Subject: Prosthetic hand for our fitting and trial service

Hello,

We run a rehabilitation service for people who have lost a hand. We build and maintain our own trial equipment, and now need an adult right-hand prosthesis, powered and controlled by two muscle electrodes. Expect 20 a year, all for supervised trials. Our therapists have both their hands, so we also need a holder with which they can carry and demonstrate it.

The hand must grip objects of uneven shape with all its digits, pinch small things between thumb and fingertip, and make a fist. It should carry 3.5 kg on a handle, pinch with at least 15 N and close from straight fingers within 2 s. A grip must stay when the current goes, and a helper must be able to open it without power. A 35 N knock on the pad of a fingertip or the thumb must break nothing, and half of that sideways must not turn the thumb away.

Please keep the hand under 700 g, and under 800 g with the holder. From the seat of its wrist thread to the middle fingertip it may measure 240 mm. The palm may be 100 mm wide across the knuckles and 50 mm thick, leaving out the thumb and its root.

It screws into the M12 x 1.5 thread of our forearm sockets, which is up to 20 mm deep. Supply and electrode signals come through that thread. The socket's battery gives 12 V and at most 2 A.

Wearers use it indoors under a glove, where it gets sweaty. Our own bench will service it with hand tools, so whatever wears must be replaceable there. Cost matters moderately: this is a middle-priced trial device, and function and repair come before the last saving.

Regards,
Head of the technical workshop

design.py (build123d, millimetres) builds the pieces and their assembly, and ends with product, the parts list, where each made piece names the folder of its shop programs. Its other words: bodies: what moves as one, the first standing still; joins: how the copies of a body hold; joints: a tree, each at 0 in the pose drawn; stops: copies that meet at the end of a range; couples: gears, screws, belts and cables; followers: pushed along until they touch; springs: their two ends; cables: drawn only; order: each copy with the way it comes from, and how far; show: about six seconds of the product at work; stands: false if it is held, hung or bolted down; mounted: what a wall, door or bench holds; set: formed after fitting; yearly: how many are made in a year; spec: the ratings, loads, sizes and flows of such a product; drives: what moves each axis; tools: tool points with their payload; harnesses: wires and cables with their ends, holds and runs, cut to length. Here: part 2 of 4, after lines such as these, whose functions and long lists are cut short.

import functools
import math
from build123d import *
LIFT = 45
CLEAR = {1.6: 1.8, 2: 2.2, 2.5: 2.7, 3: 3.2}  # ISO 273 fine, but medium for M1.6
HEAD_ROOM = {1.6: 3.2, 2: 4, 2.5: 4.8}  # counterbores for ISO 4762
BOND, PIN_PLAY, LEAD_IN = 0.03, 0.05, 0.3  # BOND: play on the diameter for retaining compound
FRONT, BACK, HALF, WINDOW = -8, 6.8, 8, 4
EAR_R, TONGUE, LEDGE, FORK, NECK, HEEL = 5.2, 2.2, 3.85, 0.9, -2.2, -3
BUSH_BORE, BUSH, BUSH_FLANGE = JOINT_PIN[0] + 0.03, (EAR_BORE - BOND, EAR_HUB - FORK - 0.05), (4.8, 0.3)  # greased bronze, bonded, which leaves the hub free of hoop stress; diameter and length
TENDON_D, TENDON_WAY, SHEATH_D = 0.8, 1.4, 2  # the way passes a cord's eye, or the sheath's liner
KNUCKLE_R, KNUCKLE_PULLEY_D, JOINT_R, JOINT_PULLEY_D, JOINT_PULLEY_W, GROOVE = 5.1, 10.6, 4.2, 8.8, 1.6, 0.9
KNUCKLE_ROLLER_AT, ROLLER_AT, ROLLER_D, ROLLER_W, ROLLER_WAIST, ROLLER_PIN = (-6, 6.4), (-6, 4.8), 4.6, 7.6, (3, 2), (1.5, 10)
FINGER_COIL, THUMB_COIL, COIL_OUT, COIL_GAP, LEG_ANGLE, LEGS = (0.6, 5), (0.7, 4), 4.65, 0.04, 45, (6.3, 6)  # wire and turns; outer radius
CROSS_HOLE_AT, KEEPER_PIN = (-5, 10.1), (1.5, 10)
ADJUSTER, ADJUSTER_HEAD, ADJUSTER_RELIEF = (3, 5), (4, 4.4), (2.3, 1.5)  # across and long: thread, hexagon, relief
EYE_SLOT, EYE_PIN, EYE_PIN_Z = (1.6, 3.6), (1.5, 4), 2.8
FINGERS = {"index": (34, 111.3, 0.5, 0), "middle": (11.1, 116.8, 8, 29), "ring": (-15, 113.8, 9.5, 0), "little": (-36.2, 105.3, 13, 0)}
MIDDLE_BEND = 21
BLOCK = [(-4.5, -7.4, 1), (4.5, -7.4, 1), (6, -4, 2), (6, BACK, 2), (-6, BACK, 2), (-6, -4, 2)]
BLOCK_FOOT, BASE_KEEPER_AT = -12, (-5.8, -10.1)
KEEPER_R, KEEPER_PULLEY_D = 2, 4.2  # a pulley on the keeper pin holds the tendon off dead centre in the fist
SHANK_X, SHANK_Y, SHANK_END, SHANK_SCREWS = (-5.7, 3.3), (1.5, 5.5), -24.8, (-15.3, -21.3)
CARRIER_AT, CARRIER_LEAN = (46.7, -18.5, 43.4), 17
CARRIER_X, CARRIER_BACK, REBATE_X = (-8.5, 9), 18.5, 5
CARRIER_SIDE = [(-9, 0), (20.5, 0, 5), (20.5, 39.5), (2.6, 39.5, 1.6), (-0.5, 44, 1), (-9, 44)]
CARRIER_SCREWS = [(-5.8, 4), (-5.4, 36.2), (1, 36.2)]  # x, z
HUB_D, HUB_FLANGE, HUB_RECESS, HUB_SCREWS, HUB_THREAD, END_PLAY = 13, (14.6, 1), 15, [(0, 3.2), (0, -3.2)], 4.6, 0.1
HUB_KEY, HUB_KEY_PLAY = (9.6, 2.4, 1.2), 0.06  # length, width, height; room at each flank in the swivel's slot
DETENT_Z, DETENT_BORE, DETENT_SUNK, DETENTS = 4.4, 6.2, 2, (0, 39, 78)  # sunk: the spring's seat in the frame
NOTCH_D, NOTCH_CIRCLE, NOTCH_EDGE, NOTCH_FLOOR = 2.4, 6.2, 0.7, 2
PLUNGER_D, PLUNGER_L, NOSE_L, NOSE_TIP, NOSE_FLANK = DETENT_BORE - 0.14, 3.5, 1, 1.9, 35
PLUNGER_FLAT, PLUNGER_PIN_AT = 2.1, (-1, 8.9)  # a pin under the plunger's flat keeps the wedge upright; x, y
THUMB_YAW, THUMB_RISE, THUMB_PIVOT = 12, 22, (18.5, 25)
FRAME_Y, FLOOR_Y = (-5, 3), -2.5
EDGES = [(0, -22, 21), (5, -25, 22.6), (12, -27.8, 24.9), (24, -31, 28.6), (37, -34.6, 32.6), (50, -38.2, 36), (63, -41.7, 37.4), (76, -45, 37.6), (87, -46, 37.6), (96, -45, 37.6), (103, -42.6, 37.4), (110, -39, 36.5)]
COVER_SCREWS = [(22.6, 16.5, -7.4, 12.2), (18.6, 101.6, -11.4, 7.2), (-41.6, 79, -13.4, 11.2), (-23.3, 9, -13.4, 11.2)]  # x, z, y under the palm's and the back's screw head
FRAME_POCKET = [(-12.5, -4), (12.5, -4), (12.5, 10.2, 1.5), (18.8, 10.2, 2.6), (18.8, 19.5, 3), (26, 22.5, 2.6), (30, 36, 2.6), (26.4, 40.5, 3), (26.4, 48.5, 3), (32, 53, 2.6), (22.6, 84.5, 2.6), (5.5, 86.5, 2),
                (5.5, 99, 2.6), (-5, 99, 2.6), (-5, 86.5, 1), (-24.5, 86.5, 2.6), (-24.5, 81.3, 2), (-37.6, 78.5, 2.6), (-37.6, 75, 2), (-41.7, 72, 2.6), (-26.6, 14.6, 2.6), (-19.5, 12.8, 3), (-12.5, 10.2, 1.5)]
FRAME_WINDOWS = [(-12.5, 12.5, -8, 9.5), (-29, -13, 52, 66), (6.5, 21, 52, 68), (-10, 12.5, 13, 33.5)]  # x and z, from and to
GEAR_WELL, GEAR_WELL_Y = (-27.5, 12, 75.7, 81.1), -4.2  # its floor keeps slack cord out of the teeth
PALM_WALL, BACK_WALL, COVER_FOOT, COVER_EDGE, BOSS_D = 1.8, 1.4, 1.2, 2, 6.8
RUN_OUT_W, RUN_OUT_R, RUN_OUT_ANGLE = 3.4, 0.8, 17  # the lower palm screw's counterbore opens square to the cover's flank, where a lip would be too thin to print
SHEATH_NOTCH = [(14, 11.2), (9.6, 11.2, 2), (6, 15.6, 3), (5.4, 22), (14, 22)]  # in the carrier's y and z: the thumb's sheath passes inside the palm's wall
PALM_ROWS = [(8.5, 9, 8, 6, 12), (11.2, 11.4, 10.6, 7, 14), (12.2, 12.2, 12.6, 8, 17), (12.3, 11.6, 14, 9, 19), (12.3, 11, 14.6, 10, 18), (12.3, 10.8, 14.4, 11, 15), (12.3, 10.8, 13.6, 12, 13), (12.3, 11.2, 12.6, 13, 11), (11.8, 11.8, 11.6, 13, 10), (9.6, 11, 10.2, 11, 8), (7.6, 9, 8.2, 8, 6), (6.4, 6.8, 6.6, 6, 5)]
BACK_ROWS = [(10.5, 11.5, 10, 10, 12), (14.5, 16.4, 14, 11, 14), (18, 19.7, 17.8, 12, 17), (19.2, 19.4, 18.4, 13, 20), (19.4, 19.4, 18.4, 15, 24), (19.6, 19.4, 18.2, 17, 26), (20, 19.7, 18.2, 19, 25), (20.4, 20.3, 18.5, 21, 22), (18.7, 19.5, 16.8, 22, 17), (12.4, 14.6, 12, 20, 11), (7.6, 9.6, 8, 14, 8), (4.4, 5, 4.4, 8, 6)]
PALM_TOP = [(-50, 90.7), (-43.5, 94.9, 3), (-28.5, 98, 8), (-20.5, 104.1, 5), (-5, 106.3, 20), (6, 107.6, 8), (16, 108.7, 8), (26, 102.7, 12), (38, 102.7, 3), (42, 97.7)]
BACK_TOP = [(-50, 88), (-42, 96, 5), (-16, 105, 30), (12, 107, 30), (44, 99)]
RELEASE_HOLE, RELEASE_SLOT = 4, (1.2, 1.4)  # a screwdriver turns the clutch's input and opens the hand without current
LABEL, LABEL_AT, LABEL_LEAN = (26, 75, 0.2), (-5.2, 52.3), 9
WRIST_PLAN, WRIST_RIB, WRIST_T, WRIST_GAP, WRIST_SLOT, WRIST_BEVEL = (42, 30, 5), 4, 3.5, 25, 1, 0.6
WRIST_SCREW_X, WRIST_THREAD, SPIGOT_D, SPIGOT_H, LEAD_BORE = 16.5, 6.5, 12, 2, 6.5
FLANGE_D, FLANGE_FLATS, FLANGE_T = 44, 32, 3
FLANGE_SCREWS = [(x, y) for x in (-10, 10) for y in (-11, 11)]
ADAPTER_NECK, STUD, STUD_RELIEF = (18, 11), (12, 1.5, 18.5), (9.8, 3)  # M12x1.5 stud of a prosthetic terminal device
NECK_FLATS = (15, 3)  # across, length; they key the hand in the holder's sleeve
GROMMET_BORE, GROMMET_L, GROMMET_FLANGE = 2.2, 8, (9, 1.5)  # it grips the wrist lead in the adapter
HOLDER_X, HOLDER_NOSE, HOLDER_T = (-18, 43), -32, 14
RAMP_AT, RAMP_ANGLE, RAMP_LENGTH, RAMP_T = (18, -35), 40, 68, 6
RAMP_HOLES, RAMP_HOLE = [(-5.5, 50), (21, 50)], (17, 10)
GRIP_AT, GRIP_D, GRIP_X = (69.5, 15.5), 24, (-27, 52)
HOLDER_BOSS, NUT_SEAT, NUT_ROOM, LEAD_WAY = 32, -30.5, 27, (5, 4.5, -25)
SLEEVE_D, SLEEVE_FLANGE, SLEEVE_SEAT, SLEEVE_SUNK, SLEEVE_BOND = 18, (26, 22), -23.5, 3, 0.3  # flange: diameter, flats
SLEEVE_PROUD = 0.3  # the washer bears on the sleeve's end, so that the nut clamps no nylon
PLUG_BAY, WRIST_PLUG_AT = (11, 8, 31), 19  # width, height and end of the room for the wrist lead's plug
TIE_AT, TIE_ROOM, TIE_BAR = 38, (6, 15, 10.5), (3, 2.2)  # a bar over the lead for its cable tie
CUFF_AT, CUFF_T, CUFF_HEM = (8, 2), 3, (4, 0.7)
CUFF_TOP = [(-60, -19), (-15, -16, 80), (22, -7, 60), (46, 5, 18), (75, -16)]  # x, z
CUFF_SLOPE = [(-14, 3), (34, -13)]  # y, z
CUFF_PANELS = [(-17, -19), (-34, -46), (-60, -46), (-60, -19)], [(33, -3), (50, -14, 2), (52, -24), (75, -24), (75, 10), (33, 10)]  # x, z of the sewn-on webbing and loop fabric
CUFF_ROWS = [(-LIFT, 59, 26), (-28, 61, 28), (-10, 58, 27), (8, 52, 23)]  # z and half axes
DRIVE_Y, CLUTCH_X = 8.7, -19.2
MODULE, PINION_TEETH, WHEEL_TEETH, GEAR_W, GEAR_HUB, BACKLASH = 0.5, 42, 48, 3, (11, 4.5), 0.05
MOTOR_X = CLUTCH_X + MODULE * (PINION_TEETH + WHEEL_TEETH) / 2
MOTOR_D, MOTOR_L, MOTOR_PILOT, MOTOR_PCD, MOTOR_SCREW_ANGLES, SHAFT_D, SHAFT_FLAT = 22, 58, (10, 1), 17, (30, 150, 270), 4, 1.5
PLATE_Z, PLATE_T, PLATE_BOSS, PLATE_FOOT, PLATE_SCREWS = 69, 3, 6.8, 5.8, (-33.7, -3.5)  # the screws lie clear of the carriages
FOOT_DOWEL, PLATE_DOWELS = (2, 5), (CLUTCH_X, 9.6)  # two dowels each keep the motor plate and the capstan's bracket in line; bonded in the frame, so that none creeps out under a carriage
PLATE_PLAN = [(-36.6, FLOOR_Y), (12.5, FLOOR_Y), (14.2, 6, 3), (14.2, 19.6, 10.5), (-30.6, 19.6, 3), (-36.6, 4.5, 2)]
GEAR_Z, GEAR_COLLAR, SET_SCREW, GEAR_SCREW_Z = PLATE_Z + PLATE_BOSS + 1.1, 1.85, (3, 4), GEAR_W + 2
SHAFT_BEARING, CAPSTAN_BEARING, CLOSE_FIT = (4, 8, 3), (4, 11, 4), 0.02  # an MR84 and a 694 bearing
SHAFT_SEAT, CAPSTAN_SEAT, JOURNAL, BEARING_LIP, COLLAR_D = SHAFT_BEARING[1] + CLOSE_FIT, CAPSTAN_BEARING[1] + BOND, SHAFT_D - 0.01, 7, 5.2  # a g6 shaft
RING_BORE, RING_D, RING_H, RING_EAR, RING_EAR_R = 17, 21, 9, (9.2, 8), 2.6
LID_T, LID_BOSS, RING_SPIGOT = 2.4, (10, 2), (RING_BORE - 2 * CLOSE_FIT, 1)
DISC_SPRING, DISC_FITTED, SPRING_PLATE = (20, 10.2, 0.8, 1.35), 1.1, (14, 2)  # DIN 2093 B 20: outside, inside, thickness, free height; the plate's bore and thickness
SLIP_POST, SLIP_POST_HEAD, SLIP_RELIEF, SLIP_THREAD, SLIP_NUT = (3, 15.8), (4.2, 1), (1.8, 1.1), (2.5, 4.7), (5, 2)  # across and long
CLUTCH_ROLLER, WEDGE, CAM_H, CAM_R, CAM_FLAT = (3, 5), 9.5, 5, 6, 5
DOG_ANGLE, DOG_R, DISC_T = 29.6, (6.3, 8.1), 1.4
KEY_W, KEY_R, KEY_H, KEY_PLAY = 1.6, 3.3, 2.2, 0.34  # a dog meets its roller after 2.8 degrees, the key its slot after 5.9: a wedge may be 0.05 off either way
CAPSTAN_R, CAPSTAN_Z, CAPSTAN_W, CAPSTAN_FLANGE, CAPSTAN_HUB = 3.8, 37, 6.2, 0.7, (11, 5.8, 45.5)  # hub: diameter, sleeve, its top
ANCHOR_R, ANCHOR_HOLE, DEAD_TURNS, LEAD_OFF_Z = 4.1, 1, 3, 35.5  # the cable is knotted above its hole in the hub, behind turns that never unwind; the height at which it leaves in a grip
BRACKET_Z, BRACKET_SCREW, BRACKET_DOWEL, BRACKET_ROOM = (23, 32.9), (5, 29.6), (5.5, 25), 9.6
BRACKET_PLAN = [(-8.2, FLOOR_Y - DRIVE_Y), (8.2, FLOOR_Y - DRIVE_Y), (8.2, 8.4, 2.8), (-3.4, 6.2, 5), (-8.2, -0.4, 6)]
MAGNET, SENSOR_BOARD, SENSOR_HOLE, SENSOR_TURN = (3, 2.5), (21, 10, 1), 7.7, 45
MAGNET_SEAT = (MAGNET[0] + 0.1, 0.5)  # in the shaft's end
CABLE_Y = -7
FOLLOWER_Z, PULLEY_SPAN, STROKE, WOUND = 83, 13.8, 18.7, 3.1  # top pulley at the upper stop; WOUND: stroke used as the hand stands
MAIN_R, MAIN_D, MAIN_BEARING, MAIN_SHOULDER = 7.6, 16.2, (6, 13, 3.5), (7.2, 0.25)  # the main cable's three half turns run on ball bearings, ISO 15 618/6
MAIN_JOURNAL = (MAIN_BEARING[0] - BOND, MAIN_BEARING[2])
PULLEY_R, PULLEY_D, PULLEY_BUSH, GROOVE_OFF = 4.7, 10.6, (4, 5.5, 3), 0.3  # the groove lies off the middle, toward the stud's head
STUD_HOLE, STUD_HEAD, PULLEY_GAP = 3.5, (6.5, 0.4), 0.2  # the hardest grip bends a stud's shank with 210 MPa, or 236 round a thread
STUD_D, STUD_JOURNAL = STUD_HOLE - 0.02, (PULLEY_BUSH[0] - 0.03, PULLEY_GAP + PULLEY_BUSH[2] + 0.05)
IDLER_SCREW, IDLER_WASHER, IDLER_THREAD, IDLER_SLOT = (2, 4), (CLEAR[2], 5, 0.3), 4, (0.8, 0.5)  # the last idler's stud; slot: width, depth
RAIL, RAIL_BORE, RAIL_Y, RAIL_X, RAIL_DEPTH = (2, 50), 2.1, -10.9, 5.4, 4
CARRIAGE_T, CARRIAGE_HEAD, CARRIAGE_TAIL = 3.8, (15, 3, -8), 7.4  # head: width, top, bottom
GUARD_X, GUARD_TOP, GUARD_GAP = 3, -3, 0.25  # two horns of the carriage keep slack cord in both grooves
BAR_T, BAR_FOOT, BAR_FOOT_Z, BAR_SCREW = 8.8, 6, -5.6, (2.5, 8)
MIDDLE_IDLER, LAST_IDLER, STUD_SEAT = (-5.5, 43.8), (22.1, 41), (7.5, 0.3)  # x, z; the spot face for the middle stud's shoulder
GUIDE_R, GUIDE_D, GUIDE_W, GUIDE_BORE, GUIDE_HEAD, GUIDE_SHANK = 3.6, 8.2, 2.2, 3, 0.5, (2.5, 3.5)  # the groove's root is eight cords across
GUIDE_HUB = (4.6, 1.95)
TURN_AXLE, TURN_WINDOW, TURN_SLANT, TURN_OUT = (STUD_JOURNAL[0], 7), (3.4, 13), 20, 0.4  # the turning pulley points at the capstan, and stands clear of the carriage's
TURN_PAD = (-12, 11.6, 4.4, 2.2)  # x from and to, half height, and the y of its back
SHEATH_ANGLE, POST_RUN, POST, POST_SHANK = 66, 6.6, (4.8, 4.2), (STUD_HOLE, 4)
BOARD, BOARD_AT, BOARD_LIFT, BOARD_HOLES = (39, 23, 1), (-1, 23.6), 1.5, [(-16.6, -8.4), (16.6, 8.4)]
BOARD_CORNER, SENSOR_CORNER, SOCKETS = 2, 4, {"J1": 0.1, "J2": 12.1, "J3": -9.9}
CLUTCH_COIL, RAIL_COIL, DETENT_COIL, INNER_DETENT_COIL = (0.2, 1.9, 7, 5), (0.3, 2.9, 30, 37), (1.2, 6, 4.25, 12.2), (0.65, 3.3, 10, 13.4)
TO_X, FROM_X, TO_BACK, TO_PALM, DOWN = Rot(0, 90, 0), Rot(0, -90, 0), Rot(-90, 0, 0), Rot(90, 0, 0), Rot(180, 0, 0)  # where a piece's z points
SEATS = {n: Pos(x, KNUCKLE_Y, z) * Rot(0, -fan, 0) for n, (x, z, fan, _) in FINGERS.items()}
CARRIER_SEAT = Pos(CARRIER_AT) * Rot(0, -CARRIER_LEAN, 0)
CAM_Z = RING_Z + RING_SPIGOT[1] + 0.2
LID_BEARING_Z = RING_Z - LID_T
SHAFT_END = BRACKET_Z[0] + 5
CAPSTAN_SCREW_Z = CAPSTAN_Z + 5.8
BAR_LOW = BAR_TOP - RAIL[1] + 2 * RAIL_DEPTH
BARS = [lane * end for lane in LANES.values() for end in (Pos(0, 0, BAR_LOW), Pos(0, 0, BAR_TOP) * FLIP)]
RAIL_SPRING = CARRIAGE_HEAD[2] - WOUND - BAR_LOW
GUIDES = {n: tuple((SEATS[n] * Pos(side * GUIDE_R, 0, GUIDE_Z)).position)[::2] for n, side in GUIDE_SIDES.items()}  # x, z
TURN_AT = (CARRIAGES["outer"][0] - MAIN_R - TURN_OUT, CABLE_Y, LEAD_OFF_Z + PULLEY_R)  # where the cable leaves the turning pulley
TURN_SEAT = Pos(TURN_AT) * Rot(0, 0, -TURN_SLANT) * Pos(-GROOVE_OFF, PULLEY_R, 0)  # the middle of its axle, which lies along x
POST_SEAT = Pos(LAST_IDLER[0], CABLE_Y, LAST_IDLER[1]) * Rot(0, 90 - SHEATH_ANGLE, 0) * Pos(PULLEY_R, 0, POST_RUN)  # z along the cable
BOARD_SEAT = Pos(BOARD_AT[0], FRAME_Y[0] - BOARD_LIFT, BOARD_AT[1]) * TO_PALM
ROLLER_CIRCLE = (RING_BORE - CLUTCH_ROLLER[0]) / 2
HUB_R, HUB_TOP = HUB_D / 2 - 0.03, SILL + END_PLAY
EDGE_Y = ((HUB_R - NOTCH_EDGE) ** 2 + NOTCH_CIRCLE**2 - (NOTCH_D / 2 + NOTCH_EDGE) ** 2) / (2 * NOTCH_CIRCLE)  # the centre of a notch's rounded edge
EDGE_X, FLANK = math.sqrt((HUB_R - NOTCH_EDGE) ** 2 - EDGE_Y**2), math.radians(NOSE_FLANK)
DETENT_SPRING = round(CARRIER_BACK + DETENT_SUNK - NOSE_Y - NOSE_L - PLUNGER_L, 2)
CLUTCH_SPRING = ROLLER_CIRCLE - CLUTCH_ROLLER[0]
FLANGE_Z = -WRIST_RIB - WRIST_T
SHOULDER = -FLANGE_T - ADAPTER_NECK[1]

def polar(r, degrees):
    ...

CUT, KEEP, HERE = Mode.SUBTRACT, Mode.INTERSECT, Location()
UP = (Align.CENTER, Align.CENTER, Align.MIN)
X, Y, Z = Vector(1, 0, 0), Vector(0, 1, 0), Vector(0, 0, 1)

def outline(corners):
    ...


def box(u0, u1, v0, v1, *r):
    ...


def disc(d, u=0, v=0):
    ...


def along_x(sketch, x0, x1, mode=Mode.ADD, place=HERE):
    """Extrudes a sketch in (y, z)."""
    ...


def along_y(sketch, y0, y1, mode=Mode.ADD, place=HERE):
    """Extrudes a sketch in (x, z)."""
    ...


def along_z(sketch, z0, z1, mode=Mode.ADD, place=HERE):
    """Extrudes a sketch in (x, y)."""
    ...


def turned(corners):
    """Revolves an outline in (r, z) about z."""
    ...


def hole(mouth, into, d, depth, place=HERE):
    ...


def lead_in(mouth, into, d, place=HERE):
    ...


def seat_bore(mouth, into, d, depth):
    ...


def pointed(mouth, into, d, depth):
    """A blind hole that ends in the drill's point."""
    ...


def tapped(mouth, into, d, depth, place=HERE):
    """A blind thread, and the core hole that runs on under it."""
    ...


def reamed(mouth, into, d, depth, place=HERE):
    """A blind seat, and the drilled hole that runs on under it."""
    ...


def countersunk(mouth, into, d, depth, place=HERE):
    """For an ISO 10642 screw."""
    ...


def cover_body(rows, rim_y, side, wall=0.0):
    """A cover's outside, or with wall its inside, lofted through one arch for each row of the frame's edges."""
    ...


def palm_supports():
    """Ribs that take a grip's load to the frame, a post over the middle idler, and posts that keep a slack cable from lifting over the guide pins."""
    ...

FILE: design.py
def cover(rows, rim_y, side, top, wall):
    plan = outline([(-60, COVER_FOOT), (-60, top[0][1]), *top, (60, top[-1][1]), (60, COVER_FOOT)])
    with BuildPart() as room:
        add(cover_body(rows, rim_y, side, wall))
        along_y(Pos(0, -BACK_WALL) * plan, -40, 40, KEEP)
        for x, z, *_ in COVER_SCREWS:
            hole((x, rim_y - side, z), side * Y, BOSS_D, 30)
        if side < 0:
            add(palm_supports(), mode=CUT)
    with BuildPart() as p:
        add(cover_body(rows, rim_y, side))
        along_y(plan, -40, 40, KEEP)
        skin = p.faces().filter_by(GeomType.BSPLINE).sort_by(SortBy.AREA)[-1]
        fillet(skin.edges().filter_by(lambda e: e.center().Z > top[0][1] - 8 and abs(e.center().Y - rim_y) > 0.1), COVER_EDGE)
        add(room.part, mode=CUT)
        for x, z, *seats in COVER_SCREWS:
            hole((x, rim_y, z), side * Y, 2.9, 30)
            hole((x, seats[side > 0], z), side * Y, 5.2, 30)
        for seat in SEATS.values():
            along_z(outline([(1.08 * x, (1.05 if side > 0 else 1.11) * y, r) for x, y, r in BLOCK]), BLOCK_FOOT - 0.4, 0, CUT, seat)
        if side < 0:
            along_y(outline([(CARRIER_X[0] - 0.3, -0.3), (30, -0.3), (30, 44.3), (CARRIER_X[0] - 0.3, 44.3)]), -20, 30, CUT, CARRIER_SEAT)
            along_x(outline(SHEATH_NOTCH), CARRIER_X[0] - 3.5, CARRIER_X[0], CUT, CARRIER_SEAT)
            x, z, y, _ = COVER_SCREWS[0]
            along_x(box(-BOSS_D, 0, -RUN_OUT_W / 2, RUN_OUT_W / 2, RUN_OUT_R), 0, BOSS_D, CUT, Pos(x, y, z) * Rot(0, RUN_OUT_ANGLE, 0))
        else:
            hole((CLUTCH_X, DRIVE_Y, GEAR_Z), Z, RELEASE_HOLE, 40)
    return p.part


def make_palm_cover():
    return cover(PALM_ROWS, FRAME_Y[0], -1, PALM_TOP, PALM_WALL)


def make_back_cover():
    return cover(BACK_ROWS, FRAME_Y[1], 1, BACK_TOP, BACK_WALL)


def make_label():
    width, length, thickness = LABEL
    palm = cover_body(PALM_ROWS, FRAME_Y[0], -1)
    with BuildPart() as p:
        add(Pos(0, -0.03 - thickness, 0) * palm)
        along_y(Pos(LABEL_AT) * Rot(0, 0, LABEL_LEAN) * box(-width / 2, width / 2, -length / 2, length / 2), -40, 0, KEEP)
        add(Pos(0, -0.03, 0) * palm, mode=CUT)
    return p.part


# Wrist, holder and cuff


def make_wrist_plate():
    with BuildPart() as p:
        with BuildSketch():
            RectangleRounded(*WRIST_PLAN)
        extrude(amount=FLANGE_Z)
        chamfer(p.edges().group_by(Axis.Z)[0], WRIST_BEVEL)
        along_y(box(-WRIST_GAP / 2, WRIST_GAP / 2, -WRIST_RIB, 1), -20, 20, CUT)
        along_x(box(FRAME_Y[0] - 0.03, FRAME_Y[1] + 0.03, -WRIST_SLOT, 1), -30, 30, CUT)
        seat_bore((0, 0, FLANGE_Z), Z, SPIGOT_D, WRIST_T)
        for x in (-WRIST_SCREW_X, WRIST_SCREW_X):
            countersunk((x, sum(FRAME_Y) / 2, FLANGE_Z), Z, 3, -FLANGE_Z)
        for x, y in FLANGE_SCREWS:
            hole((x, y, FLANGE_Z), Z, 3, WRIST_T)
    return p.part


def adapter_profile():
    """z = 0 on the face that meets the wrist plate."""
    bore, spigot, neck, stud = LEAD_BORE / 2, SPIGOT_D / 2 - 0.02, ADAPTER_NECK[0] / 2, STUD[0] / 2
    end, relief, thread = SHOULDER - STUD[2], STUD_RELIEF[0] / 2, SHOULDER - STUD_RELIEF[1]
    return [(bore, SPIGOT_H), (spigot - 0.4, SPIGOT_H), (spigot, SPIGOT_H - 0.4), (spigot, 0), (FLANGE_D / 2, 0), (FLANGE_D / 2, 0.5 - FLANGE_T), (FLANGE_D / 2 - 0.5, -FLANGE_T), (neck, -FLANGE_T), (neck, SHOULDER),
            (relief, SHOULDER), (relief, thread), (stud, thread), (stud, end + 1), (stud - 1, end), (bore, end)]


def make_wrist_adapter():
    with BuildPart() as p:
        turned(adapter_profile())
        along_z(box(-FLANGE_D, FLANGE_D, -FLANGE_FLATS / 2, FLANGE_FLATS / 2), -LIFT, 3, KEEP)
        for side in (1, -1):
            along_y(box(-FLANGE_D, FLANGE_D, SHOULDER, SHOULDER + NECK_FLATS[1] + 0.5), side * NECK_FLATS[0] / 2, side * FLANGE_D, CUT)
        for x, y in FLANGE_SCREWS:
            countersunk((x, y, -FLANGE_T), Z, 3, FLANGE_T)
    return p.part


def lead_grommet():
    """z = 0 under its flange."""
    return solid_of([(GROMMET_BORE / 2, -GROMMET_L), *stepped((LEAD_BORE, GROMMET_L), GROMMET_FLANGE, start=-GROMMET_L, lead=0.6)[1:-1], (GROMMET_BORE / 2, GROMMET_FLANGE[1])])


def sleeve_flange(play=0):
    with BuildSketch() as s:
        Circle((SLEEVE_FLANGE[0] + play) / 2)
        Rectangle(FLANGE_D, SLEEVE_FLANGE[1] + play, mode=KEEP)
    return s.sketch


SLEEVE_BORE, SLEEVE_FLOOR = STUD[0] + 0.2, FLANGE_Z + SHOULDER
SLEEVE_TOP = SLEEVE_FLOOR + NECK_FLATS[1]
SLEEVE_PROFILE = [(SLEEVE_BORE / 2, NUT_SEAT), (SLEEVE_D / 2 - LEAD_IN, NUT_SEAT), (SLEEVE_D / 2, NUT_SEAT + LEAD_IN), (SLEEVE_D / 2, SLEEVE_SEAT), (SLEEVE_FLANGE[0] / 2, SLEEVE_SEAT),
                  (SLEEVE_FLANGE[0] / 2, SLEEVE_TOP), (SLEEVE_BORE / 2, SLEEVE_TOP)]


def make_holder_sleeve():
    """Clamped between the adapter's shoulder and the washer; its slot takes the adapter's flats."""
    with BuildPart() as p:
        turned(SLEEVE_PROFILE)
        along_z(box(-FLANGE_D, FLANGE_D, -SLEEVE_FLANGE[1] / 2, SLEEVE_FLANGE[1] / 2), NUT_SEAT, SLEEVE_TOP, KEEP)
        along_z(box(-FLANGE_D, FLANGE_D, -NECK_FLATS[0] / 2 - 0.05, NECK_FLATS[0] / 2 + 0.05), SLEEVE_FLOOR, SLEEVE_TOP, CUT)
    return p.part


def make_holder():
    """Base, sloping plate and grip bar, by which an able-bodied person carries the hand."""
    left, right = HOLDER_X
    ramp, channel = Pos(0, *RAMP_AT) * Rot(RAMP_ANGLE, 0, 0), Rot(0, 0, LEAD_WAY[2])
    with BuildPart() as slope:
        along_z(box(left, right, -3, RAMP_LENGTH, 4), -RAMP_T, 0)
        fillet(slope.edges().filter_by(Plane.XY), 1.5)
        with BuildSketch():
            with Locations(*RAMP_HOLES):
                SlotOverall(*RAMP_HOLE, rotation=90)
        extrude(amount=-RAMP_T, mode=CUT)
    with BuildPart() as grip:
        along_x(disc(GRIP_D, *GRIP_AT), *GRIP_X)
        fillet(grip.edges().filter_by(GeomType.CIRCLE), 3)
    with BuildPart() as p:
        along_z(outline([(left - 1, HOLDER_NOSE, 14), (right + 1, HOLDER_NOSE, 10), (right + 1, RAMP_AT[0] + 3, 4), (left - 1, RAMP_AT[0] + 3, 4)]), -LIFT, HOLDER_T - LIFT)
        fillet(p.edges().group_by(Axis.Z)[-1], 3)
        add(ramp * slope.part)
        add(grip.part)
        along_z(disc(HOLDER_BOSS), -LIFT, SLEEVE_SEAT + SLEEVE_SUNK)
        along_z(sleeve_flange(SLEEVE_BOND), SLEEVE_SEAT, SLEEVE_SEAT + SLEEVE_SUNK, CUT)
        hole((0, 0, -LIFT), Z, SLEEVE_D + SLEEVE_BOND, LIFT)
        hole((0, 0, -LIFT), Z, NUT_ROOM, LIFT + NUT_SEAT + SLEEVE_PROUD)
        along_x(box(-LEAD_WAY[0] / 2, LEAD_WAY[0] / 2, -LIFT - 2, LEAD_WAY[1] - LIFT, 1.5), 0, 60, CUT, channel)
        along_x(box(-PLUG_BAY[0] / 2, PLUG_BAY[0] / 2, -LIFT - 2, PLUG_BAY[1] - LIFT, 1.5), 0, PLUG_BAY[2], CUT, channel)
        ends, roof = (TIE_AT - TIE_ROOM[0] / 2, TIE_AT + TIE_ROOM[0] / 2), LEAD_WAY[1] - LIFT
        along_x(box(-TIE_ROOM[1] / 2, TIE_ROOM[1] / 2, -LIFT - 4, TIE_ROOM[2] - LIFT, 3), *ends, CUT, channel)
        along_x(box(-TIE_BAR[0] / 2, TIE_BAR[0] / 2, roof, roof + TIE_BAR[1], 0.6), *ends, place=channel)
    return p.part


def cuff_wall(proud):
    with BuildPart() as p:
        for wall, mode in ((-proud, Mode.ADD), (CUFF_T + proud, CUT)):
            for z, a, b in CUFF_ROWS:
                with BuildSketch(Plane.XY.offset(z)):
                    with Locations(CUFF_AT):
                        Ellipse(a - wall, b - wall)
            loft(mode=mode)
    return p.part


def make_cuff():
    """A soft wrap with bound edges and two sewn-on panels; its two openings are stretched over the holder's nose and sloping plate."""
    left, right = HOLDER_X
    width, proud = CUFF_HEM
    top = outline([*CUFF_TOP, (75, 20), (-60, 20)])
    slope = outline([*CUFF_SLOPE, *((y, 20) for y, _ in reversed(CUFF_SLOPE))])
    nose = outline([(left - 0.7, -LIFT - 1), (left - 0.7, HOLDER_T - LIFT, 4), (right + 8, -23, 10), (right + 8, -LIFT - 1)])
    with BuildPart() as zones:
        along_y(Pos(0, -width) * top, -40, 40)
        along_x(Pos(0, -width) * slope, -80, 80)
        along_y(Pos(-width, width) * nose, -40, 0)
        along_y(Pos(width, width) * nose, -40, 0)
    with BuildPart() as panel_zones:
        for panel in CUFF_PANELS:
            along_y(outline(panel), -40, 0)
    with BuildPart() as panels:
        add(cuff_wall(proud / 2))
        add(panel_zones.part, mode=KEEP)
    with BuildPart() as p:
        add(cuff_wall(proud))
        add(zones.part, mode=KEEP)
        add(panels.part)
        add(cuff_wall(0))
        along_y(top, -40, 40, CUT)
        along_x(slope, -80, 80, CUT)
        along_y(nose, -40, 0, CUT)
        along_y(outline([(left + 0.3, -LIFT - 1), (left + 0.3, -25.2, 2), (right - 0.3, -25.2, 2), (right - 0.3, -LIFT - 1)]), 0, 40, CUT)
    return p.part


# Frame


def frame_outline():
    """Smooth side edges, and a top edge that steps from one knuckle's seat to the next."""
    seat = lambda n, x: tuple((SEATS[n] * Pos(x, 0, BLOCK_FOOT)).position)[::2]
    top = [seat("index", 3.4), seat("index", -8), seat("middle", 9), seat("middle", -8), seat("ring", 8), seat("ring", -7), seat("little", 8), seat("little", -11)]
    with BuildSketch() as s:
        with BuildLine():
            left = Spline([(x, z) for z, x, _ in EDGES[:9]])
            right = Spline([(x, z) for z, _, x in EDGES[:10]])
            Polyline(right @ 1, *top, left @ 1)
            Polyline(left @ 0, (-WRIST_PLAN[0] / 2, -WRIST_SLOT), (WRIST_PLAN[0] / 2, -WRIST_SLOT), right @ 0)
        make_face()
    return s.sketch


FOOT_SCREWS = [*((x, PLATE_Z + PLATE_BOSS / 2) for x in PLATE_SCREWS), *((CLUTCH_X + k * BRACKET_SCREW[0], BRACKET_SCREW[1]) for k in (-1, 1))]
FOOT_DOWELS = [*((x, PLATE_Z + PLATE_BOSS / 2) for x in PLATE_DOWELS), *((CLUTCH_X + k * BRACKET_DOWEL[0], BRACKET_DOWEL[1]) for k in (-1, 1))]
DOWEL_BORE, DOWEL_SEAT = FOOT_DOWEL[0] + CLOSE_FIT, FRAME_Y[0] + FOOT_DOWEL[1] + 0.2 - FLOOR_Y

def make_frame():
    palm, back = FRAME_Y
    shelf, height = back - CARRIER_AT[1], CARRIER_SIDE[2][1]
    x, _, z = TURN_AT
    with BuildPart() as p:
        along_y(frame_outline(), palm, back)
        along_y(box(CARRIER_X[0] - 6, REBATE_X - 0.05, 0, height, 2), CARRIER_BACK, shelf, place=CARRIER_SEAT)
        along_y(outline([(CARRIER_X[0], -3), (30, -3), (30, height + 2.2), (CARRIER_X[0], height + 2.2, 2.1)]), 0, CARRIER_BACK, CUT, CARRIER_SEAT)
        along_y(outline(FRAME_POCKET), FLOOR_Y, back, CUT)
        for window in FRAME_WINDOWS:
            along_y(box(*window, 2.6), palm, FLOOR_Y, CUT)
        along_y(box(*GEAR_WELL, 2.6), GEAR_WELL_Y, FLOOR_Y, CUT)
        # the turning pulley's window, and the groove for its axle in a pad
        left, right, half, pad = TURN_PAD
        with BuildSketch(mode=Mode.PRIVATE) as island:
            add(box(x + left, x + right, z - half, z + half, 1))
            add(outline(FRAME_POCKET), mode=KEEP)
        along_y(island.sketch, FLOOR_Y, pad)
        along_y(box(-TURN_WINDOW[0] / 2, TURN_WINDOW[0] / 2, -TURN_WINDOW[1] / 2, TURN_WINDOW[1] / 2, 1.1), -TURN_WINDOW[1] / 2, TURN_WINDOW[1] / 2, CUT, TURN_SEAT)
        d, length = TURN_AXLE
        along_y(box(-length / 2 - 0.9, length / 2 + 0.9, -d / 2 - 0.02, d / 2 + 0.02, 1.1), -PULLEY_D / 2, d / 2, CUT, TURN_SEAT)
        for seat in SEATS.values():
            along_y(box(*SHANK_X, SHANK_END - 0.2, 0, 2.6), SHANK_Y[0], 10, CUT, seat)
            for height in SHANK_SCREWS:
                hole((0, SHANK_Y[0], height), -Y, 2.5, 8, seat)
        along_y(box(0, HALF, SHANK_END - 0.2, 0), SHANK_Y[0], 10, CUT, SEATS["index"])
        for x, z in CARRIER_SCREWS:
            countersunk((x, shelf, z), -Y, 2.5, 4, CARRIER_SEAT)
        hole((0, CARRIER_BACK, DETENT_Z), Y, DETENT_BORE, DETENT_SUNK, CARRIER_SEAT)
        for x, z, *_ in COVER_SCREWS:
            hole((x, palm, z), Y, 2.5, back - palm)
        for x, z in FOOT_SCREWS:
            countersunk((x, palm, z), Y, 2.5, FLOOR_Y - palm)
        for x, z in FOOT_DOWELS:
            hole((x, palm, z), Y, DOWEL_BORE, FLOOR_Y - palm)
        for bar in BARS:
            hole((0, palm - RAIL_Y, BAR_FOOT_Z), Y, BAR_SCREW[0], back - palm, bar)
        for u, v in BOARD_HOLES:
            hole((u, v, 0), -Z, 2, 10, BOARD_SEAT)
        seat_bore((MIDDLE_IDLER[0], FLOOR_Y, MIDDLE_IDLER[1]), -Y, STUD_HOLE, FLOOR_Y - palm)
        hole((LAST_IDLER[0], FLOOR_Y, LAST_IDLER[1]), -Y, STUD_HOLE, FLOOR_Y - palm)
        along_y(disc(STUD_SEAT[0], *MIDDLE_IDLER), palm, palm + STUD_SEAT[1], CUT)
        for x, z in GUIDES.values():
            hole((x, palm, z), Y, GUIDE_SHANK[0], back - palm)
        hole((0, 0, 0), Y, POST_SHANK[0], 12, POST_SEAT)
        for x in (-WRIST_SCREW_X, WRIST_SCREW_X):
            tapped((x, sum(FRAME_Y) / 2, -WRIST_SLOT), Z, 3, WRIST_THREAD)
    return p.part


# Small parts of the joints; round parts have their axis along z


def sheave(bore, d, width, root, groove, flare=0, off=0):
    """z = 0 in the groove, which lies off the middle by so much. A flared groove leads a slack cable back in."""
    def side(k):
        return [(bore / 2, k * width / 2 - off), (d / 2, k * width / 2 - off), *[(d / 2, k * (groove / 2 + flare))] * bool(flare), (d / 2 - flare, k * groove / 2), (root / 2, k * groove / 2)]

    return solid_of(side(-1) + side(1)[::-1])


KNUCKLE_PULLEY = (BUSH_BORE, KNUCKLE_PULLEY_D, JOINT_PULLEY_W, 2 * KNUCKLE_R - TENDON_D, GROOVE)
JOINT_PULLEY = (BUSH_BORE, JOINT_PULLEY_D, JOINT_PULLEY_W, 2 * JOINT_R - TENDON_D, GROOVE)
KEEPER_PULLEY = (KEEPER_PIN[0] + PIN_PLAY, KEEPER_PULLEY_D, JOINT_PULLEY_W, 2 * KEEPER_R - TENDON_D, GROOVE)
TENDON_ROLLER = (ROLLER_PIN[0] + 0.1, ROLLER_D, ROLLER_W, *ROLLER_WAIST)
CABLE_PULLEY = (PULLEY_BUSH[1], PULLEY_D, PULLEY_BUSH[2], 2 * PULLEY_R - TENDON_D, GROOVE, 0.4, GROOVE_OFF)
MAIN_PULLEY = (MAIN_BEARING[1] + BOND, MAIN_D, MAIN_BEARING[2], 2 * MAIN_R - TENDON_D, GROOVE, 0.4)
GUIDE_PULLEY = (GUIDE_BORE, GUIDE_D, GUIDE_W, 2 * GUIDE_R - TENDON_D, GROOVE, 0.3)


def bush_profile():
    """z = 0 under the flange."""
    (d, length), (flange, thick), bore = BUSH, BUSH_FLANGE, BUSH_BORE / 2
    return [(bore, -length), (d / 2 - 0.15, -length), (d / 2, LEAD_IN - length), (d / 2, 0), (flange / 2, 0), (flange / 2, thick), (bore, thick)]


def make_joint_bush():
    return solid_of(bush_profile())


def make_knuckle_pulley():
    return sheave(*KNUCKLE_PULLEY)


def make_joint_pulley():
    return sheave(*JOINT_PULLEY)


def make_keeper_pulley():
    return sheave(*KEEPER_PULLEY)


def make_tendon_roller():
    return sheave(*TENDON_ROLLER)


def make_cable_pulley():
    return sheave(*CABLE_PULLEY)


def make_main_pulley():
    return sheave(*MAIN_PULLEY)


def make_guide_pulley():
    """Its hub keeps the groove at the cables' height over the frame."""
    with BuildPart() as p:
        add(sheave(*GUIDE_PULLEY))
        add(Pos(0, 0, -GUIDE_HUB[1]) * tube(GUIDE_PULLEY[0], *GUIDE_HUB))
    return p.part


def spring_seat(coil, hand):
    return Plane.YZ.offset(hand * (TONGUE + coil[0] / 2 + 0.03)).location


def spring_sizes(coil, bend, hand):
    """Radius, pitch and degrees of wrap; hand is 1 for the right-hand spring, which lies on the +x side, and -1 for the other."""
    wire, turns = coil
    return COIL_OUT - wire / 2, hand * (wire + COIL_GAP), 360 * turns + LEG_ANGLE + bend


def leg_tips(*spring):
    radius, pitch, wrap = spring_sizes(*spring)
    return Vector(radius, -LEGS[0], 0), Vector(*polar(radius, wrap), pitch * wrap / 360) + Vector(polar(LEGS[1], wrap + 90))


def joint_spring(coil, bend, hand):
    """A torsion spring as it sits in a joint that is bent so far."""
    first, last = leg_tips(coil, bend, hand)
    radius, pitch, wrap = spring_sizes(coil, bend, hand)
    steps = 2 * math.ceil(wrap / 120)
    points = [Vector(*polar(radius, wrap * k / steps), pitch * wrap / 360 * k / steps) for k in range(steps + 1)]
    with BuildPart() as p:
        with BuildLine() as path:
            Line(first, points[0])
            for k in range(0, steps, 2):
                ThreePointArc(*points[k:k + 3])
            Line(points[-1], last)
        with BuildSketch(Plane(first, z_dir=Y)):
            Circle(coil[0] / 2)
        sweep(path=path.wire())
    return p.part


def make_knuckle_spring():
    return joint_spring(FINGER_COIL, 0, 1)


def make_left_knuckle_spring():
    return joint_spring(FINGER_COIL, 0, -1)


def make_thumb_spring():
    return joint_spring(THUMB_COIL, 0, 1)


def make_left_thumb_spring():
    return joint_spring(THUMB_COIL, 0, -1)


def make_flexed_knuckle_spring():
    return joint_spring(FINGER_COIL, FINGERS["middle"][3], 1)


def make_left_flexed_knuckle_spring():
    return joint_spring(FINGER_COIL, FINGERS["middle"][3], -1)


def make_middle_spring():
    return joint_spring(FINGER_COIL, MIDDLE_BEND, 1)


def make_left_middle_spring():
    return joint_spring(FINGER_COIL, MIDDLE_BEND, -1)


def adjuster_profile():
    """z = 0 under the head, which is still round."""
    return stepped((ADJUSTER[0], ADJUSTER[1] - ADJUSTER_RELIEF[1]), ADJUSTER_RELIEF, (1.125 * ADJUSTER_HEAD[0], ADJUSTER_HEAD[1]), start=-ADJUSTER[1])


def make_cable_adjuster():
    """With the tip off, a nut driver turns it in the tenon's socket."""
    flats, head = ADJUSTER_HEAD
    with BuildPart() as p:
        turned(adjuster_profile())
        with BuildSketch():
            RegularPolygon(flats / 2, 6, major_radius=False)
        extrude(amount=ADJUSTER[1], both=True, mode=KEEP)
        hole((0, 0, head), -Z, TENDON_WAY, head + ADJUSTER[1])
        along_x(box(-EYE_SLOT[0] / 2, EYE_SLOT[0] / 2, head - EYE_SLOT[1], head), -flats, flats, CUT)
        hole((0, -flats, EYE_PIN_Z), Y, EYE_PIN[0] + PIN_PLAY, 2 * flats)
    return p.part


def tube(bore, d, length):
    with BuildPart() as p:
        Cylinder(d / 2, length, align=UP)
        Cylinder(bore / 2, length, align=UP, mode=CUT)
    return p.part


def coil_spring(coil, fitted):
    return tube(coil[1] - 2 * coil[0], coil[1], fitted)


def make_detent_spring():
    return coil_spring(DETENT_COIL, DETENT_SPRING)


def make_inner_detent_spring():
    return coil_spring(INNER_DETENT_COIL, DETENT_SPRING)


def plunger_profile():
    """z = 0 where the wedge begins."""
    r = PLUNGER_D / 2
    return [(0, -PLUNGER_L), (r - 0.2, -PLUNGER_L), (r, 0.2 - PLUNGER_L), (r, NOSE_L), (0, NOSE_L)]


def make_detent_plunger():
    tip = NOSE_TIP / 2
    right = [(tip, NOSE_L, NOTCH_EDGE), (tip + NOSE_L * math.tan(FLANK), 0), (PLUNGER_D, 0), (PLUNGER_D, -PLUNGER_L)]
    with BuildPart() as p:
        turned(plunger_profile())
        along_y(outline(right + [(-x, *rest) for x, *rest in reversed(right)]), -PLUNGER_FLAT, PLUNGER_D, KEEP)
    return p.part


def hub_profile(radius):
    top = HUB_TOP + HUB_KEY[2]
    return [(0, 0), (HUB_FLANGE[0] / 2, 0), (HUB_FLANGE[0] / 2, HUB_FLANGE[1]), (radius, HUB_FLANGE[1]), (radius, top), (0, top)]


def hub_notch():
    """Toward +y: a round groove whose edges roll over into the journal."""
    edge, centre = Vector(EDGE_X, EDGE_Y), Vector(0, NOTCH_CIRCLE)
    inner, outer = (edge + toward.normalized() * NOTCH_EDGE for toward in (centre - edge, edge))
    with BuildSketch() as s:
        with BuildLine():
            RadiusArc((0, NOTCH_CIRCLE - NOTCH_D / 2), inner, -NOTCH_D / 2)
            RadiusArc(inner, outer, NOTCH_EDGE)
            flank = JernArc(outer, (EDGE_Y, -EDGE_X), NOTCH_D / 2, 150)
            Line(flank @ 1, (0, HUB_D))
            mirror(about=Plane.YZ)
        make_face()
    return s.sketch


def thumb_hub(radius):
    """The swivel's journal, with a key for the swivel and a notch for each of the thumb's three places."""
    length, width, height = HUB_KEY
    with BuildPart() as p:
        turned(hub_profile(radius))
        with BuildSketch(Plane.XY.offset(HUB_TOP)):
            Circle(HUB_D)
            Rectangle(length, width - 2 * HUB_KEY_PLAY, mode=CUT)
        extrude(amount=height, mode=CUT)
        for a in DETENTS:
            along_z(Rot(0, 0, -THUMB_YAW - a) * hub_notch(), NOTCH_FLOOR, HUB_TOP, CUT)
        for x, y in HUB_SCREWS:
            countersunk((x, y, 0), Z, 2, HUB_TOP)
    return p.part


def make_thumb_hub():
    return thumb_hub(HUB_R)


# Drive


def shaft_flat(z0, z1):
    """Toward +y, for a set screw."""
    along_x(box(SHAFT_FLAT, SHAFT_D, z0, z1), -SHAFT_D, SHAFT_D, CUT)


def dowel_seat(mouth):
    reamed(mouth, Y, DOWEL_BORE, DOWEL_SEAT)
    lead_in(mouth, Y, DOWEL_BORE)


def make_motor_plate():
    low, top, boss = PLATE_Z - RING_SPIGOT[1], PLATE_Z + PLATE_BOSS, SHAFT_BEARING[1] / 2 + 1.8
    with BuildPart() as p:
        along_z(outline(PLATE_PLAN), PLATE_Z, PLATE_Z + PLATE_T)
        along_z(disc(RING_SPIGOT[0], CLUTCH_X, DRIVE_Y), low, PLATE_Z)
        along_z(disc(2 * boss, CLUTCH_X, DRIVE_Y), PLATE_Z, top)
        along_z(box(CLUTCH_X - boss, CLUTCH_X + boss, FLOOR_Y, DRIVE_Y), PLATE_Z, top)
        hole((CLUTCH_X, DRIVE_Y, PLATE_Z), Z, BEARING_LIP, PLATE_BOSS)
        seat_bore((CLUTCH_X, DRIVE_Y, low), Z, SHAFT_SEAT, RING_SPIGOT[1] + 2 * SHAFT_BEARING[2])
        seat_bore((MOTOR_X, DRIVE_Y, PLATE_Z), Z, MOTOR_PILOT[0], PLATE_T)
        for x, y in MOTOR_SCREWS:
            countersunk((MOTOR_X + x, DRIVE_Y + y, PLATE_Z + PLATE_T), -Z, 2, PLATE_T)
        for x, y in EARS:
            hole((CLUTCH_X + x, DRIVE_Y + y, PLATE_Z), Z, SLIP_POST[0], PLATE_T)
        for x in (*PLATE_SCREWS, PLATE_DOWELS[1]):
            along_z(box(x - PLATE_FOOT / 2, x + PLATE_FOOT / 2, FLOOR_Y, FLOOR_Y + PLATE_FOOT), PLATE_Z, top)
        for x, z in FOOT_SCREWS[:2]:
            tapped((x, FLOOR_Y, z), Y, 2.5, 4.1)
        for x, z in FOOT_DOWELS[:2]:
            dowel_seat((x, FLOOR_Y, z))
    return p.part


MOTOR_SCREWS = [polar(MOTOR_PCD / 2, a) for a in MOTOR_SCREW_ANGLES]
EARS = [(i * RING_EAR[0], j * RING_EAR[1]) for i in (-1, 1) for j in (-1, 1)]


def spur_gear(teeth):
    """Involute teeth of 20 degrees from z = 0, and a hub with a set screw above them."""
    pitch = MODULE * teeth / 2
    base, root, crest = pitch * math.cos(math.radians(20)), pitch - 1.25 * MODULE, pitch + MODULE
    involute = lambda r: math.tan(math.acos(base / r)) - math.acos(base / r)
    half = lambda r: math.degrees((math.pi * MODULE / 2 - BACKLASH) / (2 * pitch) + involute(pitch) - involute(r))
    with BuildPart() as p:
        with BuildSketch():
            with BuildLine():
                edges = []
                for k in range(teeth):
                    rising, falling, following = ([polar(r, 360 * i / teeth + side * half(r)) for r in (root, pitch, crest)] for i, side in ((k, -1), (k, 1), (k + 1, -1)))
                    edges += [Edge.make_three_point_arc(*rising), Edge.make_line(rising[2], falling[2]), Edge.make_three_point_arc(*falling[::-1]), Edge.make_line(falling[0], following[0])]
                add(edges)
            make_face()
        extrude(amount=GEAR_W)
        along_z(disc(GEAR_HUB[0]), GEAR_W, GEAR_W + GEAR_HUB[1])
        hole((0, 0, -1), Z, SHAFT_D, 10)
        hole((0, 0, GEAR_SCREW_Z), Y, SET_SCREW[0], GEAR_HUB[0] / 2)
    return p.part


def make_pinion():
    return spur_gear(PINION_TEETH)


def make_wheel():
    """Its collar holds the clutch's input up against its bearings."""
    with BuildPart() as p:
        add(spur_gear(WHEEL_TEETH))
        add(Pos(0, 0, -GEAR_COLLAR) * tube(SHAFT_D, COLLAR_D, GEAR_COLLAR))
    return p.part


def eared_outline(holes):
    with BuildSketch() as s:
        Circle(RING_D / 2)
        with Locations(*EARS):
            Circle(RING_EAR_R)
        fillet([v for v in s.vertices() if abs(math.hypot(v.X, v.Y) - RING_D / 2) < 0.01 and abs(v.Y) > 1], 2.1)
        with Locations(*EARS):
            Circle(holes / 2, mode=CUT)
    return s.sketch


def ring_profile(stock=0):
    """stock: left on the race and both faces for grinding."""
    race, mouth, low, top = RING_BORE / 2 - stock, RING_BORE / 2 + LEAD_IN + stock, -stock, RING_H + stock
    return [(race, low + mouth - race), (mouth, low), (RING_D / 2, low), (RING_D / 2, top), (mouth, top), (race, top - mouth + race)]


def make_clutch_ring():
    return solid_of(ring_profile())


def make_clutch_lid():
    """It slides on the four posts. The spigot and the bearing's seat, which centre the cam in the race, lie on one side; the boss centres the disc springs."""
    end = -LID_T - LID_BOSS[1]
    with BuildPart() as p:
        along_z(eared_outline(CLEAR[SLIP_POST[0]]), -LID_T, 0)
        along_z(disc(RING_SPIGOT[0]), 0, RING_SPIGOT[1])
        along_z(disc(LID_BOSS[0]), end, -LID_T)
        hole((0, 0, end), Z, BEARING_LIP, 10)
        seat_bore((0, 0, RING_SPIGOT[1]), -Z, SHAFT_SEAT, RING_SPIGOT[1] + LID_T)
    return p.part


def make_spring_plate():
    with BuildPart() as p:
        along_z(eared_outline(CLEAR[SLIP_THREAD[0]]), 0, SPRING_PLATE[1])
        hole((0, 0, 0), Z, *SPRING_PLATE)
    return p.part


SLIP_POST_END = -SLIP_POST[1] - SLIP_RELIEF[1] - SLIP_THREAD[1]


def slip_post_profile():
    """z = 0 under the head."""
    return stepped(SLIP_THREAD, SLIP_RELIEF, (SLIP_POST[0] - BOND, SLIP_POST[1]), SLIP_POST_HEAD, start=SLIP_POST_END, lead=LEAD_IN)


def make_clutch_post():
    return solid_of(slip_post_profile())


def key_outline(play=0):
    with BuildSketch() as s:
        with PolarLocations(KEY_R / 2, 3):
            SlotCenterToCenter(KEY_R, KEY_W + 2 * play)
        fillet([v for v in s.vertices() if math.hypot(v.X, v.Y) < KEY_R / 2], 1.3 - play)
    return s.sketch


INPUT_Z = CAM_Z + CAM_H + 0.1
INPUT_FLAT = GEAR_Z + GEAR_W - 0.5 - INPUT_Z
INPUT_TOP = INPUT_FLAT + GEAR_HUB[1] + 2
INPUT_PROFILE = [(0, 0), (DOG_R[1], 0), (DOG_R[1], DISC_T), (COLLAR_D / 2, DISC_T), (COLLAR_D / 2, PLATE_Z - INPUT_Z), (JOURNAL / 2, PLATE_Z - INPUT_Z), (JOURNAL / 2, INPUT_TOP - 0.3), (JOURNAL / 2 - 0.3, INPUT_TOP), (0, INPUT_TOP)]


def make_clutch_input():
    """Three dogs push the rollers out of their wedges; the key then takes the cam along."""
    with BuildPart() as p:
        turned(INPUT_PROFILE)
        with BuildSketch():
            with PolarLocations(0, 3):
                Polygon((0, 0), polar(10, -DOG_ANGLE / 2), polar(10, DOG_ANGLE / 2), align=None)
            Circle(DOG_R[1], mode=KEEP)
            Circle(DOG_R[0], mode=CUT)
        extrude(amount=-CAM_H)
        along_z(key_outline(), -KEY_H, 0)
        shaft_flat(INPUT_FLAT, INPUT_TOP)
        along_y(box(-RELEASE_SLOT[0] / 2, RELEASE_SLOT[0] / 2, INPUT_TOP - RELEASE_SLOT[1], INPUT_TOP), -SHAFT_D, SHAFT_D, CUT)
    return p.part


CAM_SHOULDER, CAM_END = LID_BEARING_Z + SHAFT_BEARING[2] - CAM_Z, SHAFT_END - CAM_Z
ARC_OFF, ARC_R = (ROLLER_CIRCLE * math.sin(math.radians(a)) / math.sin(math.radians(30 - WEDGE)) - less for a, less in ((WEDGE, 0), (30, CLUTCH_ROLLER[0] / 2)))
ARC_CENTRES = [polar(ARC_OFF, a) for a in (0, 120, 240)]


def cam_profile(stock=0):
    r = JOURNAL / 2 + stock
    return [(0, CAM_END), (JOURNAL / 2 - 0.1, CAM_END), (r, CAM_END + 3 * (stock + 0.1)), (r, CAM_SHOULDER), (COLLAR_D / 2, CAM_SHOULDER), (COLLAR_D / 2, 0), (CAM_R, 0), (CAM_R, CAM_H), (0, CAM_H)]


def clutch_cam(stock=0):
    """Three eccentric arcs wedge the rollers against the ring when the load tries to turn the shaft. stock: left on the journal for grinding, and twice that on them."""
    with BuildPart() as p:
        turned(cam_profile(stock))
        for centre in ARC_CENTRES:
            along_z(disc(2 * (ARC_R + 2 * stock), *centre), CAM_END, CAM_H, KEEP)
        with BuildSketch():
            with PolarLocations(CAM_FLAT + 2, 3, 60):
                Rectangle(4, 10)
        extrude(amount=CAM_H, mode=CUT)
        along_z(key_outline(KEY_PLAY), CAM_H - KEY_H, CAM_H, CUT)
        shaft_flat(CAPSTAN_SCREW_Z - CAM_Z - 2.5, CAPSTAN_SCREW_Z - CAM_Z + 2.5)
        hole((0, 0, CAM_END), Z, *MAGNET_SEAT)
    return p.part


def make_clutch_cam():
    return clutch_cam()


def make_clutch_spring():
    return coil_spring(CLUTCH_COIL, CLUTCH_SPRING)


def capstan_profile():
    """z = 0 in the middle of the drum. The sleeve locates the shaft at the lid's bearing; the bracket's bearing floats."""
    hub, sleeve, hub_top = CAPSTAN_HUB
    half, drum, low, top = CAPSTAN_W / 2, CAPSTAN_R - TENDON_D / 2, -CAPSTAN_W / 2 - CAPSTAN_FLANGE, LID_BEARING_Z - 0.05 - CAPSTAN_Z
    steps = [(hub / 2, -half), (drum, half), (hub / 2, hub_top - CAPSTAN_Z), (sleeve / 2, top - 0.5), (COLLAR_D / 2, top)]
    starts = [low] + [z for _, z in steps]
    return [(SHAFT_D / 2, low), *((r, z) for (r, end), start in zip(steps, starts) for z in (start, end)), (SHAFT_D / 2, top)]


def make_capstan():
    with BuildPart() as p:
        turned(capstan_profile())
        hole((0, 0, CAPSTAN_SCREW_Z - CAPSTAN_Z), Y, SET_SCREW[0], CAPSTAN_HUB[0])
        hole((0, -ANCHOR_R, CAPSTAN_W / 2), Z, ANCHOR_HOLE, CAPSTAN_HUB[2] - CAPSTAN_Z)
    return p.part


def make_capstan_bracket():
    low, top = BRACKET_Z
    with BuildPart() as p:
        along_z(outline(BRACKET_PLAN), low, top)
        hole((0, 0, top), -Z, BRACKET_ROOM, top - low)
        seat_bore((0, 0, top), -Z, CAPSTAN_SEAT, CAPSTAN_BEARING[2])
        for k in (-1, 1):
            tapped((*polar(k * SENSOR_HOLE, SENSOR_TURN), low), Z, 2, 3.6)
            tapped((k * BRACKET_SCREW[0], FLOOR_Y - DRIVE_Y, BRACKET_SCREW[1]), Y, 2.5, 4.1)
            dowel_seat((k * BRACKET_DOWEL[0], FLOOR_Y - DRIVE_Y, BRACKET_DOWEL[1]))
    return p.part


# Differential


def make_carriage():
    """Origin between the rails, over the pulley of the fingers' cable. A boss carries the main pulley's bearing, and the tail's end is the lower stop."""
    (width, top, bottom), tail, face = CARRIAGE_HEAD, CARRIAGE_TAIL / 2, CARRIAGE_T / 2
    right = [(1.5, BAR_LOW + STROKE, 0.5), (tail, -PULLEY_SPAN - 2, 3), (tail, bottom), (width / 2, bottom, 0.5), (width / 2, top, 0.5)]
    with BuildPart() as p:
        along_y(outline(right + [(-x, *rest) for x, *rest in reversed(right)]), -face, face)
        with BuildSketch() as horns:
            add(box(-width / 2, width / 2, bottom, GUARD_TOP, 0.5))
            add(box(-GUARD_X, GUARD_X, bottom, GUARD_TOP), mode=CUT)
            add(disc(PULLEY_D + 2 * GUARD_GAP), mode=CUT)
            add(disc(MAIN_D + 2 * GUARD_GAP, 0, -PULLEY_SPAN), mode=CUT)
        along_y(horns.sketch, face, face + PULLEY_GAP + PULLEY_BUSH[2])
        along_y(disc(MAIN_SHOULDER[0], 0, -PULLEY_SPAN), face, face + MAIN_SHOULDER[1])
        add(Pos(0, face + MAIN_SHOULDER[1], -PULLEY_SPAN) * TO_BACK * Cylinder(MAIN_JOURNAL[0] / 2, MAIN_JOURNAL[1], align=UP, mode=Mode.PRIVATE))
        chamfer(p.edges().group_by(Axis.Y)[-1], LEAD_IN)
        for x in (-RAIL_X, RAIL_X):
            hole((x, 0, top), -Z, RAIL_BORE, top - bottom)
        seat_bore((0, -face, 0), Y, STUD_HOLE, CARRIAGE_T)
    return p.part


def make_rail_spring():
    return coil_spring(RAIL_COIL, RAIL_SPRING)


BAR_SCREW_SEAT = BAR_SCREW[0] - CARRIAGE_T / 2


def bar_plan(room=0):
    half = CARRIAGE_HEAD[0] / 2 + room
    return outline([(half, room, 0.5), (-half, room, 0.5), (-half, -BAR_T - room, 4.5), (half, -BAR_T - room, 4.5)])


def make_rail_bar():
    """A yoke on a round foot, under whose arms the cables pass; z = 0 is the face from which the rails stand."""
    with BuildPart() as p:
        along_y(bar_plan(), -CARRIAGE_T / 2, CARRIAGE_T / 2)
        along_y(disc(BAR_FOOT, 0, BAR_FOOT_Z), CARRIAGE_T / 2, FRAME_Y[0] - RAIL_Y)
        for x in (-RAIL_X, RAIL_X):
            reamed((x, 0, 0), -Z, RAIL[0], RAIL_DEPTH + 0.05)
            lead_in((x, 0, 0), -Z, RAIL[0])
        hole((0, 0, BAR_FOOT_Z), Y, CLEAR[BAR_SCREW[0]], 10)
        hole((0, BAR_SCREW_SEAT, BAR_FOOT_Z), -Y, HEAD_ROOM[BAR_SCREW[0]], 5)
    return p.part


def stepped(*steps, start=0.0, lead=0.2):
    """Outline of a solid pin from (diameter, length) steps, with a lead-in at each end."""
    points, z = [], start
    for d, length in steps:
        points += [(d / 2, z), (d / 2, z + length)]
        z += length
    (r0, _), (r1, _) = points[0], points[-1]
    return [(0, start), (r0 - lead, start), (r0, start + lead), *points[1:-1], (r1, z - lead), (r1 - lead, z), (0, z)]


def solid_of(profile):
    with BuildPart() as p:
        turned(profile)
    return p.part


GUIDE_TOP = FRAME_Y[0] - CABLE_Y + GUIDE_W / 2 + 0.1
GUIDE_PROFILE = stepped((GUIDE_SHANK[0] - BOND, GUIDE_SHANK[1]), (GUIDE_BORE - 0.06, GUIDE_TOP), (GUIDE_D, GUIDE_HEAD), start=-GUIDE_SHANK[1])
POST_PROFILE = stepped((POST_SHANK[0] - BOND, POST_SHANK[1]), POST, start=-POST_SHANK[1], lead=0.3)


BUSHED_STUD, MAIN_STUD = (STUD_JOURNAL, STUD_HEAD), ((MAIN_SHOULDER[0], MAIN_SHOULDER[1] + STUD_SEAT[1]), MAIN_JOURNAL)
MAIN_STUD_GRIP = FLOOR_Y - FRAME_Y[0] - STUD_SEAT[1]


def stud_profile(shank, steps):
    """A shoulder rivet before it is set; z = 0 under the shoulder."""
    return [(0, -shank), (STUD_D / 2, -shank), *stepped((STUD_D, shank), *steps, start=-shank)[3:]]


def stud(plate, steps):
    """Orbitally riveted, flush into the chamfer on the plate's far side."""
    head = STUD_HOLE / 2 + LEAD_IN
    return solid_of([(0, -plate), (head, -plate), (STUD_D / 2, head - STUD_D / 2 - plate), *stud_profile(plate, steps)[2:]])


def make_carriage_stud():
    return stud(CARRIAGE_T, BUSHED_STUD)


def make_idler_stud():
    """A screw and washer in the frame's pocket clamp its shoulder; a screwdriver in the slot keeps it from turning."""
    shank, top = FLOOR_Y - FRAME_Y[0] - 0.1, STUD_JOURNAL[1] + STUD_HEAD[1]
    width, depth = IDLER_SLOT
    with BuildPart() as p:
        turned(stepped((STUD_D, shank), *BUSHED_STUD, start=-shank))
        tapped((0, 0, -shank), Z, IDLER_SCREW[0], IDLER_THREAD)
        along_x(box(-width / 2, width / 2, top - depth, top), -STUD_HEAD[0], STUD_HEAD[0], CUT)
    return p.part


def make_middle_stud():
    return stud(MAIN_STUD_GRIP, MAIN_STUD)


def make_pulley_axle():
    return solid_of(stepped(TURN_AXLE))


def make_guide_pin():
    return solid_of(GUIDE_PROFILE)

def make_sheath_post():
    """The thumb's sheath bears in it."""
    mouth = (0, POST[0] / 2, FRAME_Y[0] - CABLE_Y)
    with BuildPart() as p:
        turned(POST_PROFILE)
        pointed(mouth, -Y, SHEATH_D + 0.1, POST[0] / 2)
        hole(mouth, -Y, TENDON_WAY, POST[0])
    return p.part


# Boards


def make_main_board():
    with BuildPart() as p:
        with BuildSketch():
            RectangleRounded(*BOARD[:2], BOARD_CORNER)
            with Locations(*BOARD_HOLES):
                Circle(CLEAR[2] / 2, mode=CUT)
        extrude(amount=BOARD[2])
    return p.part


def make_sensor_board():
    with BuildPart() as p:
        with BuildSketch():
            RectangleRounded(*SENSOR_BOARD[:2], SENSOR_CORNER)
            with GridLocations(2 * SENSOR_HOLE, 0, 2, 1):
                Circle(CLEAR[2] / 2, mode=CUT)
        extrude(amount=SENSOR_BOARD[2])
    return p.part


# Bought parts


def key_socket(across, top, depth):
    with BuildSketch(Plane.XY.offset(top)) as s:
        RegularPolygon(across / 2, 6, major_radius=False)
    extrude(s.sketch, -depth, mode=CUT)
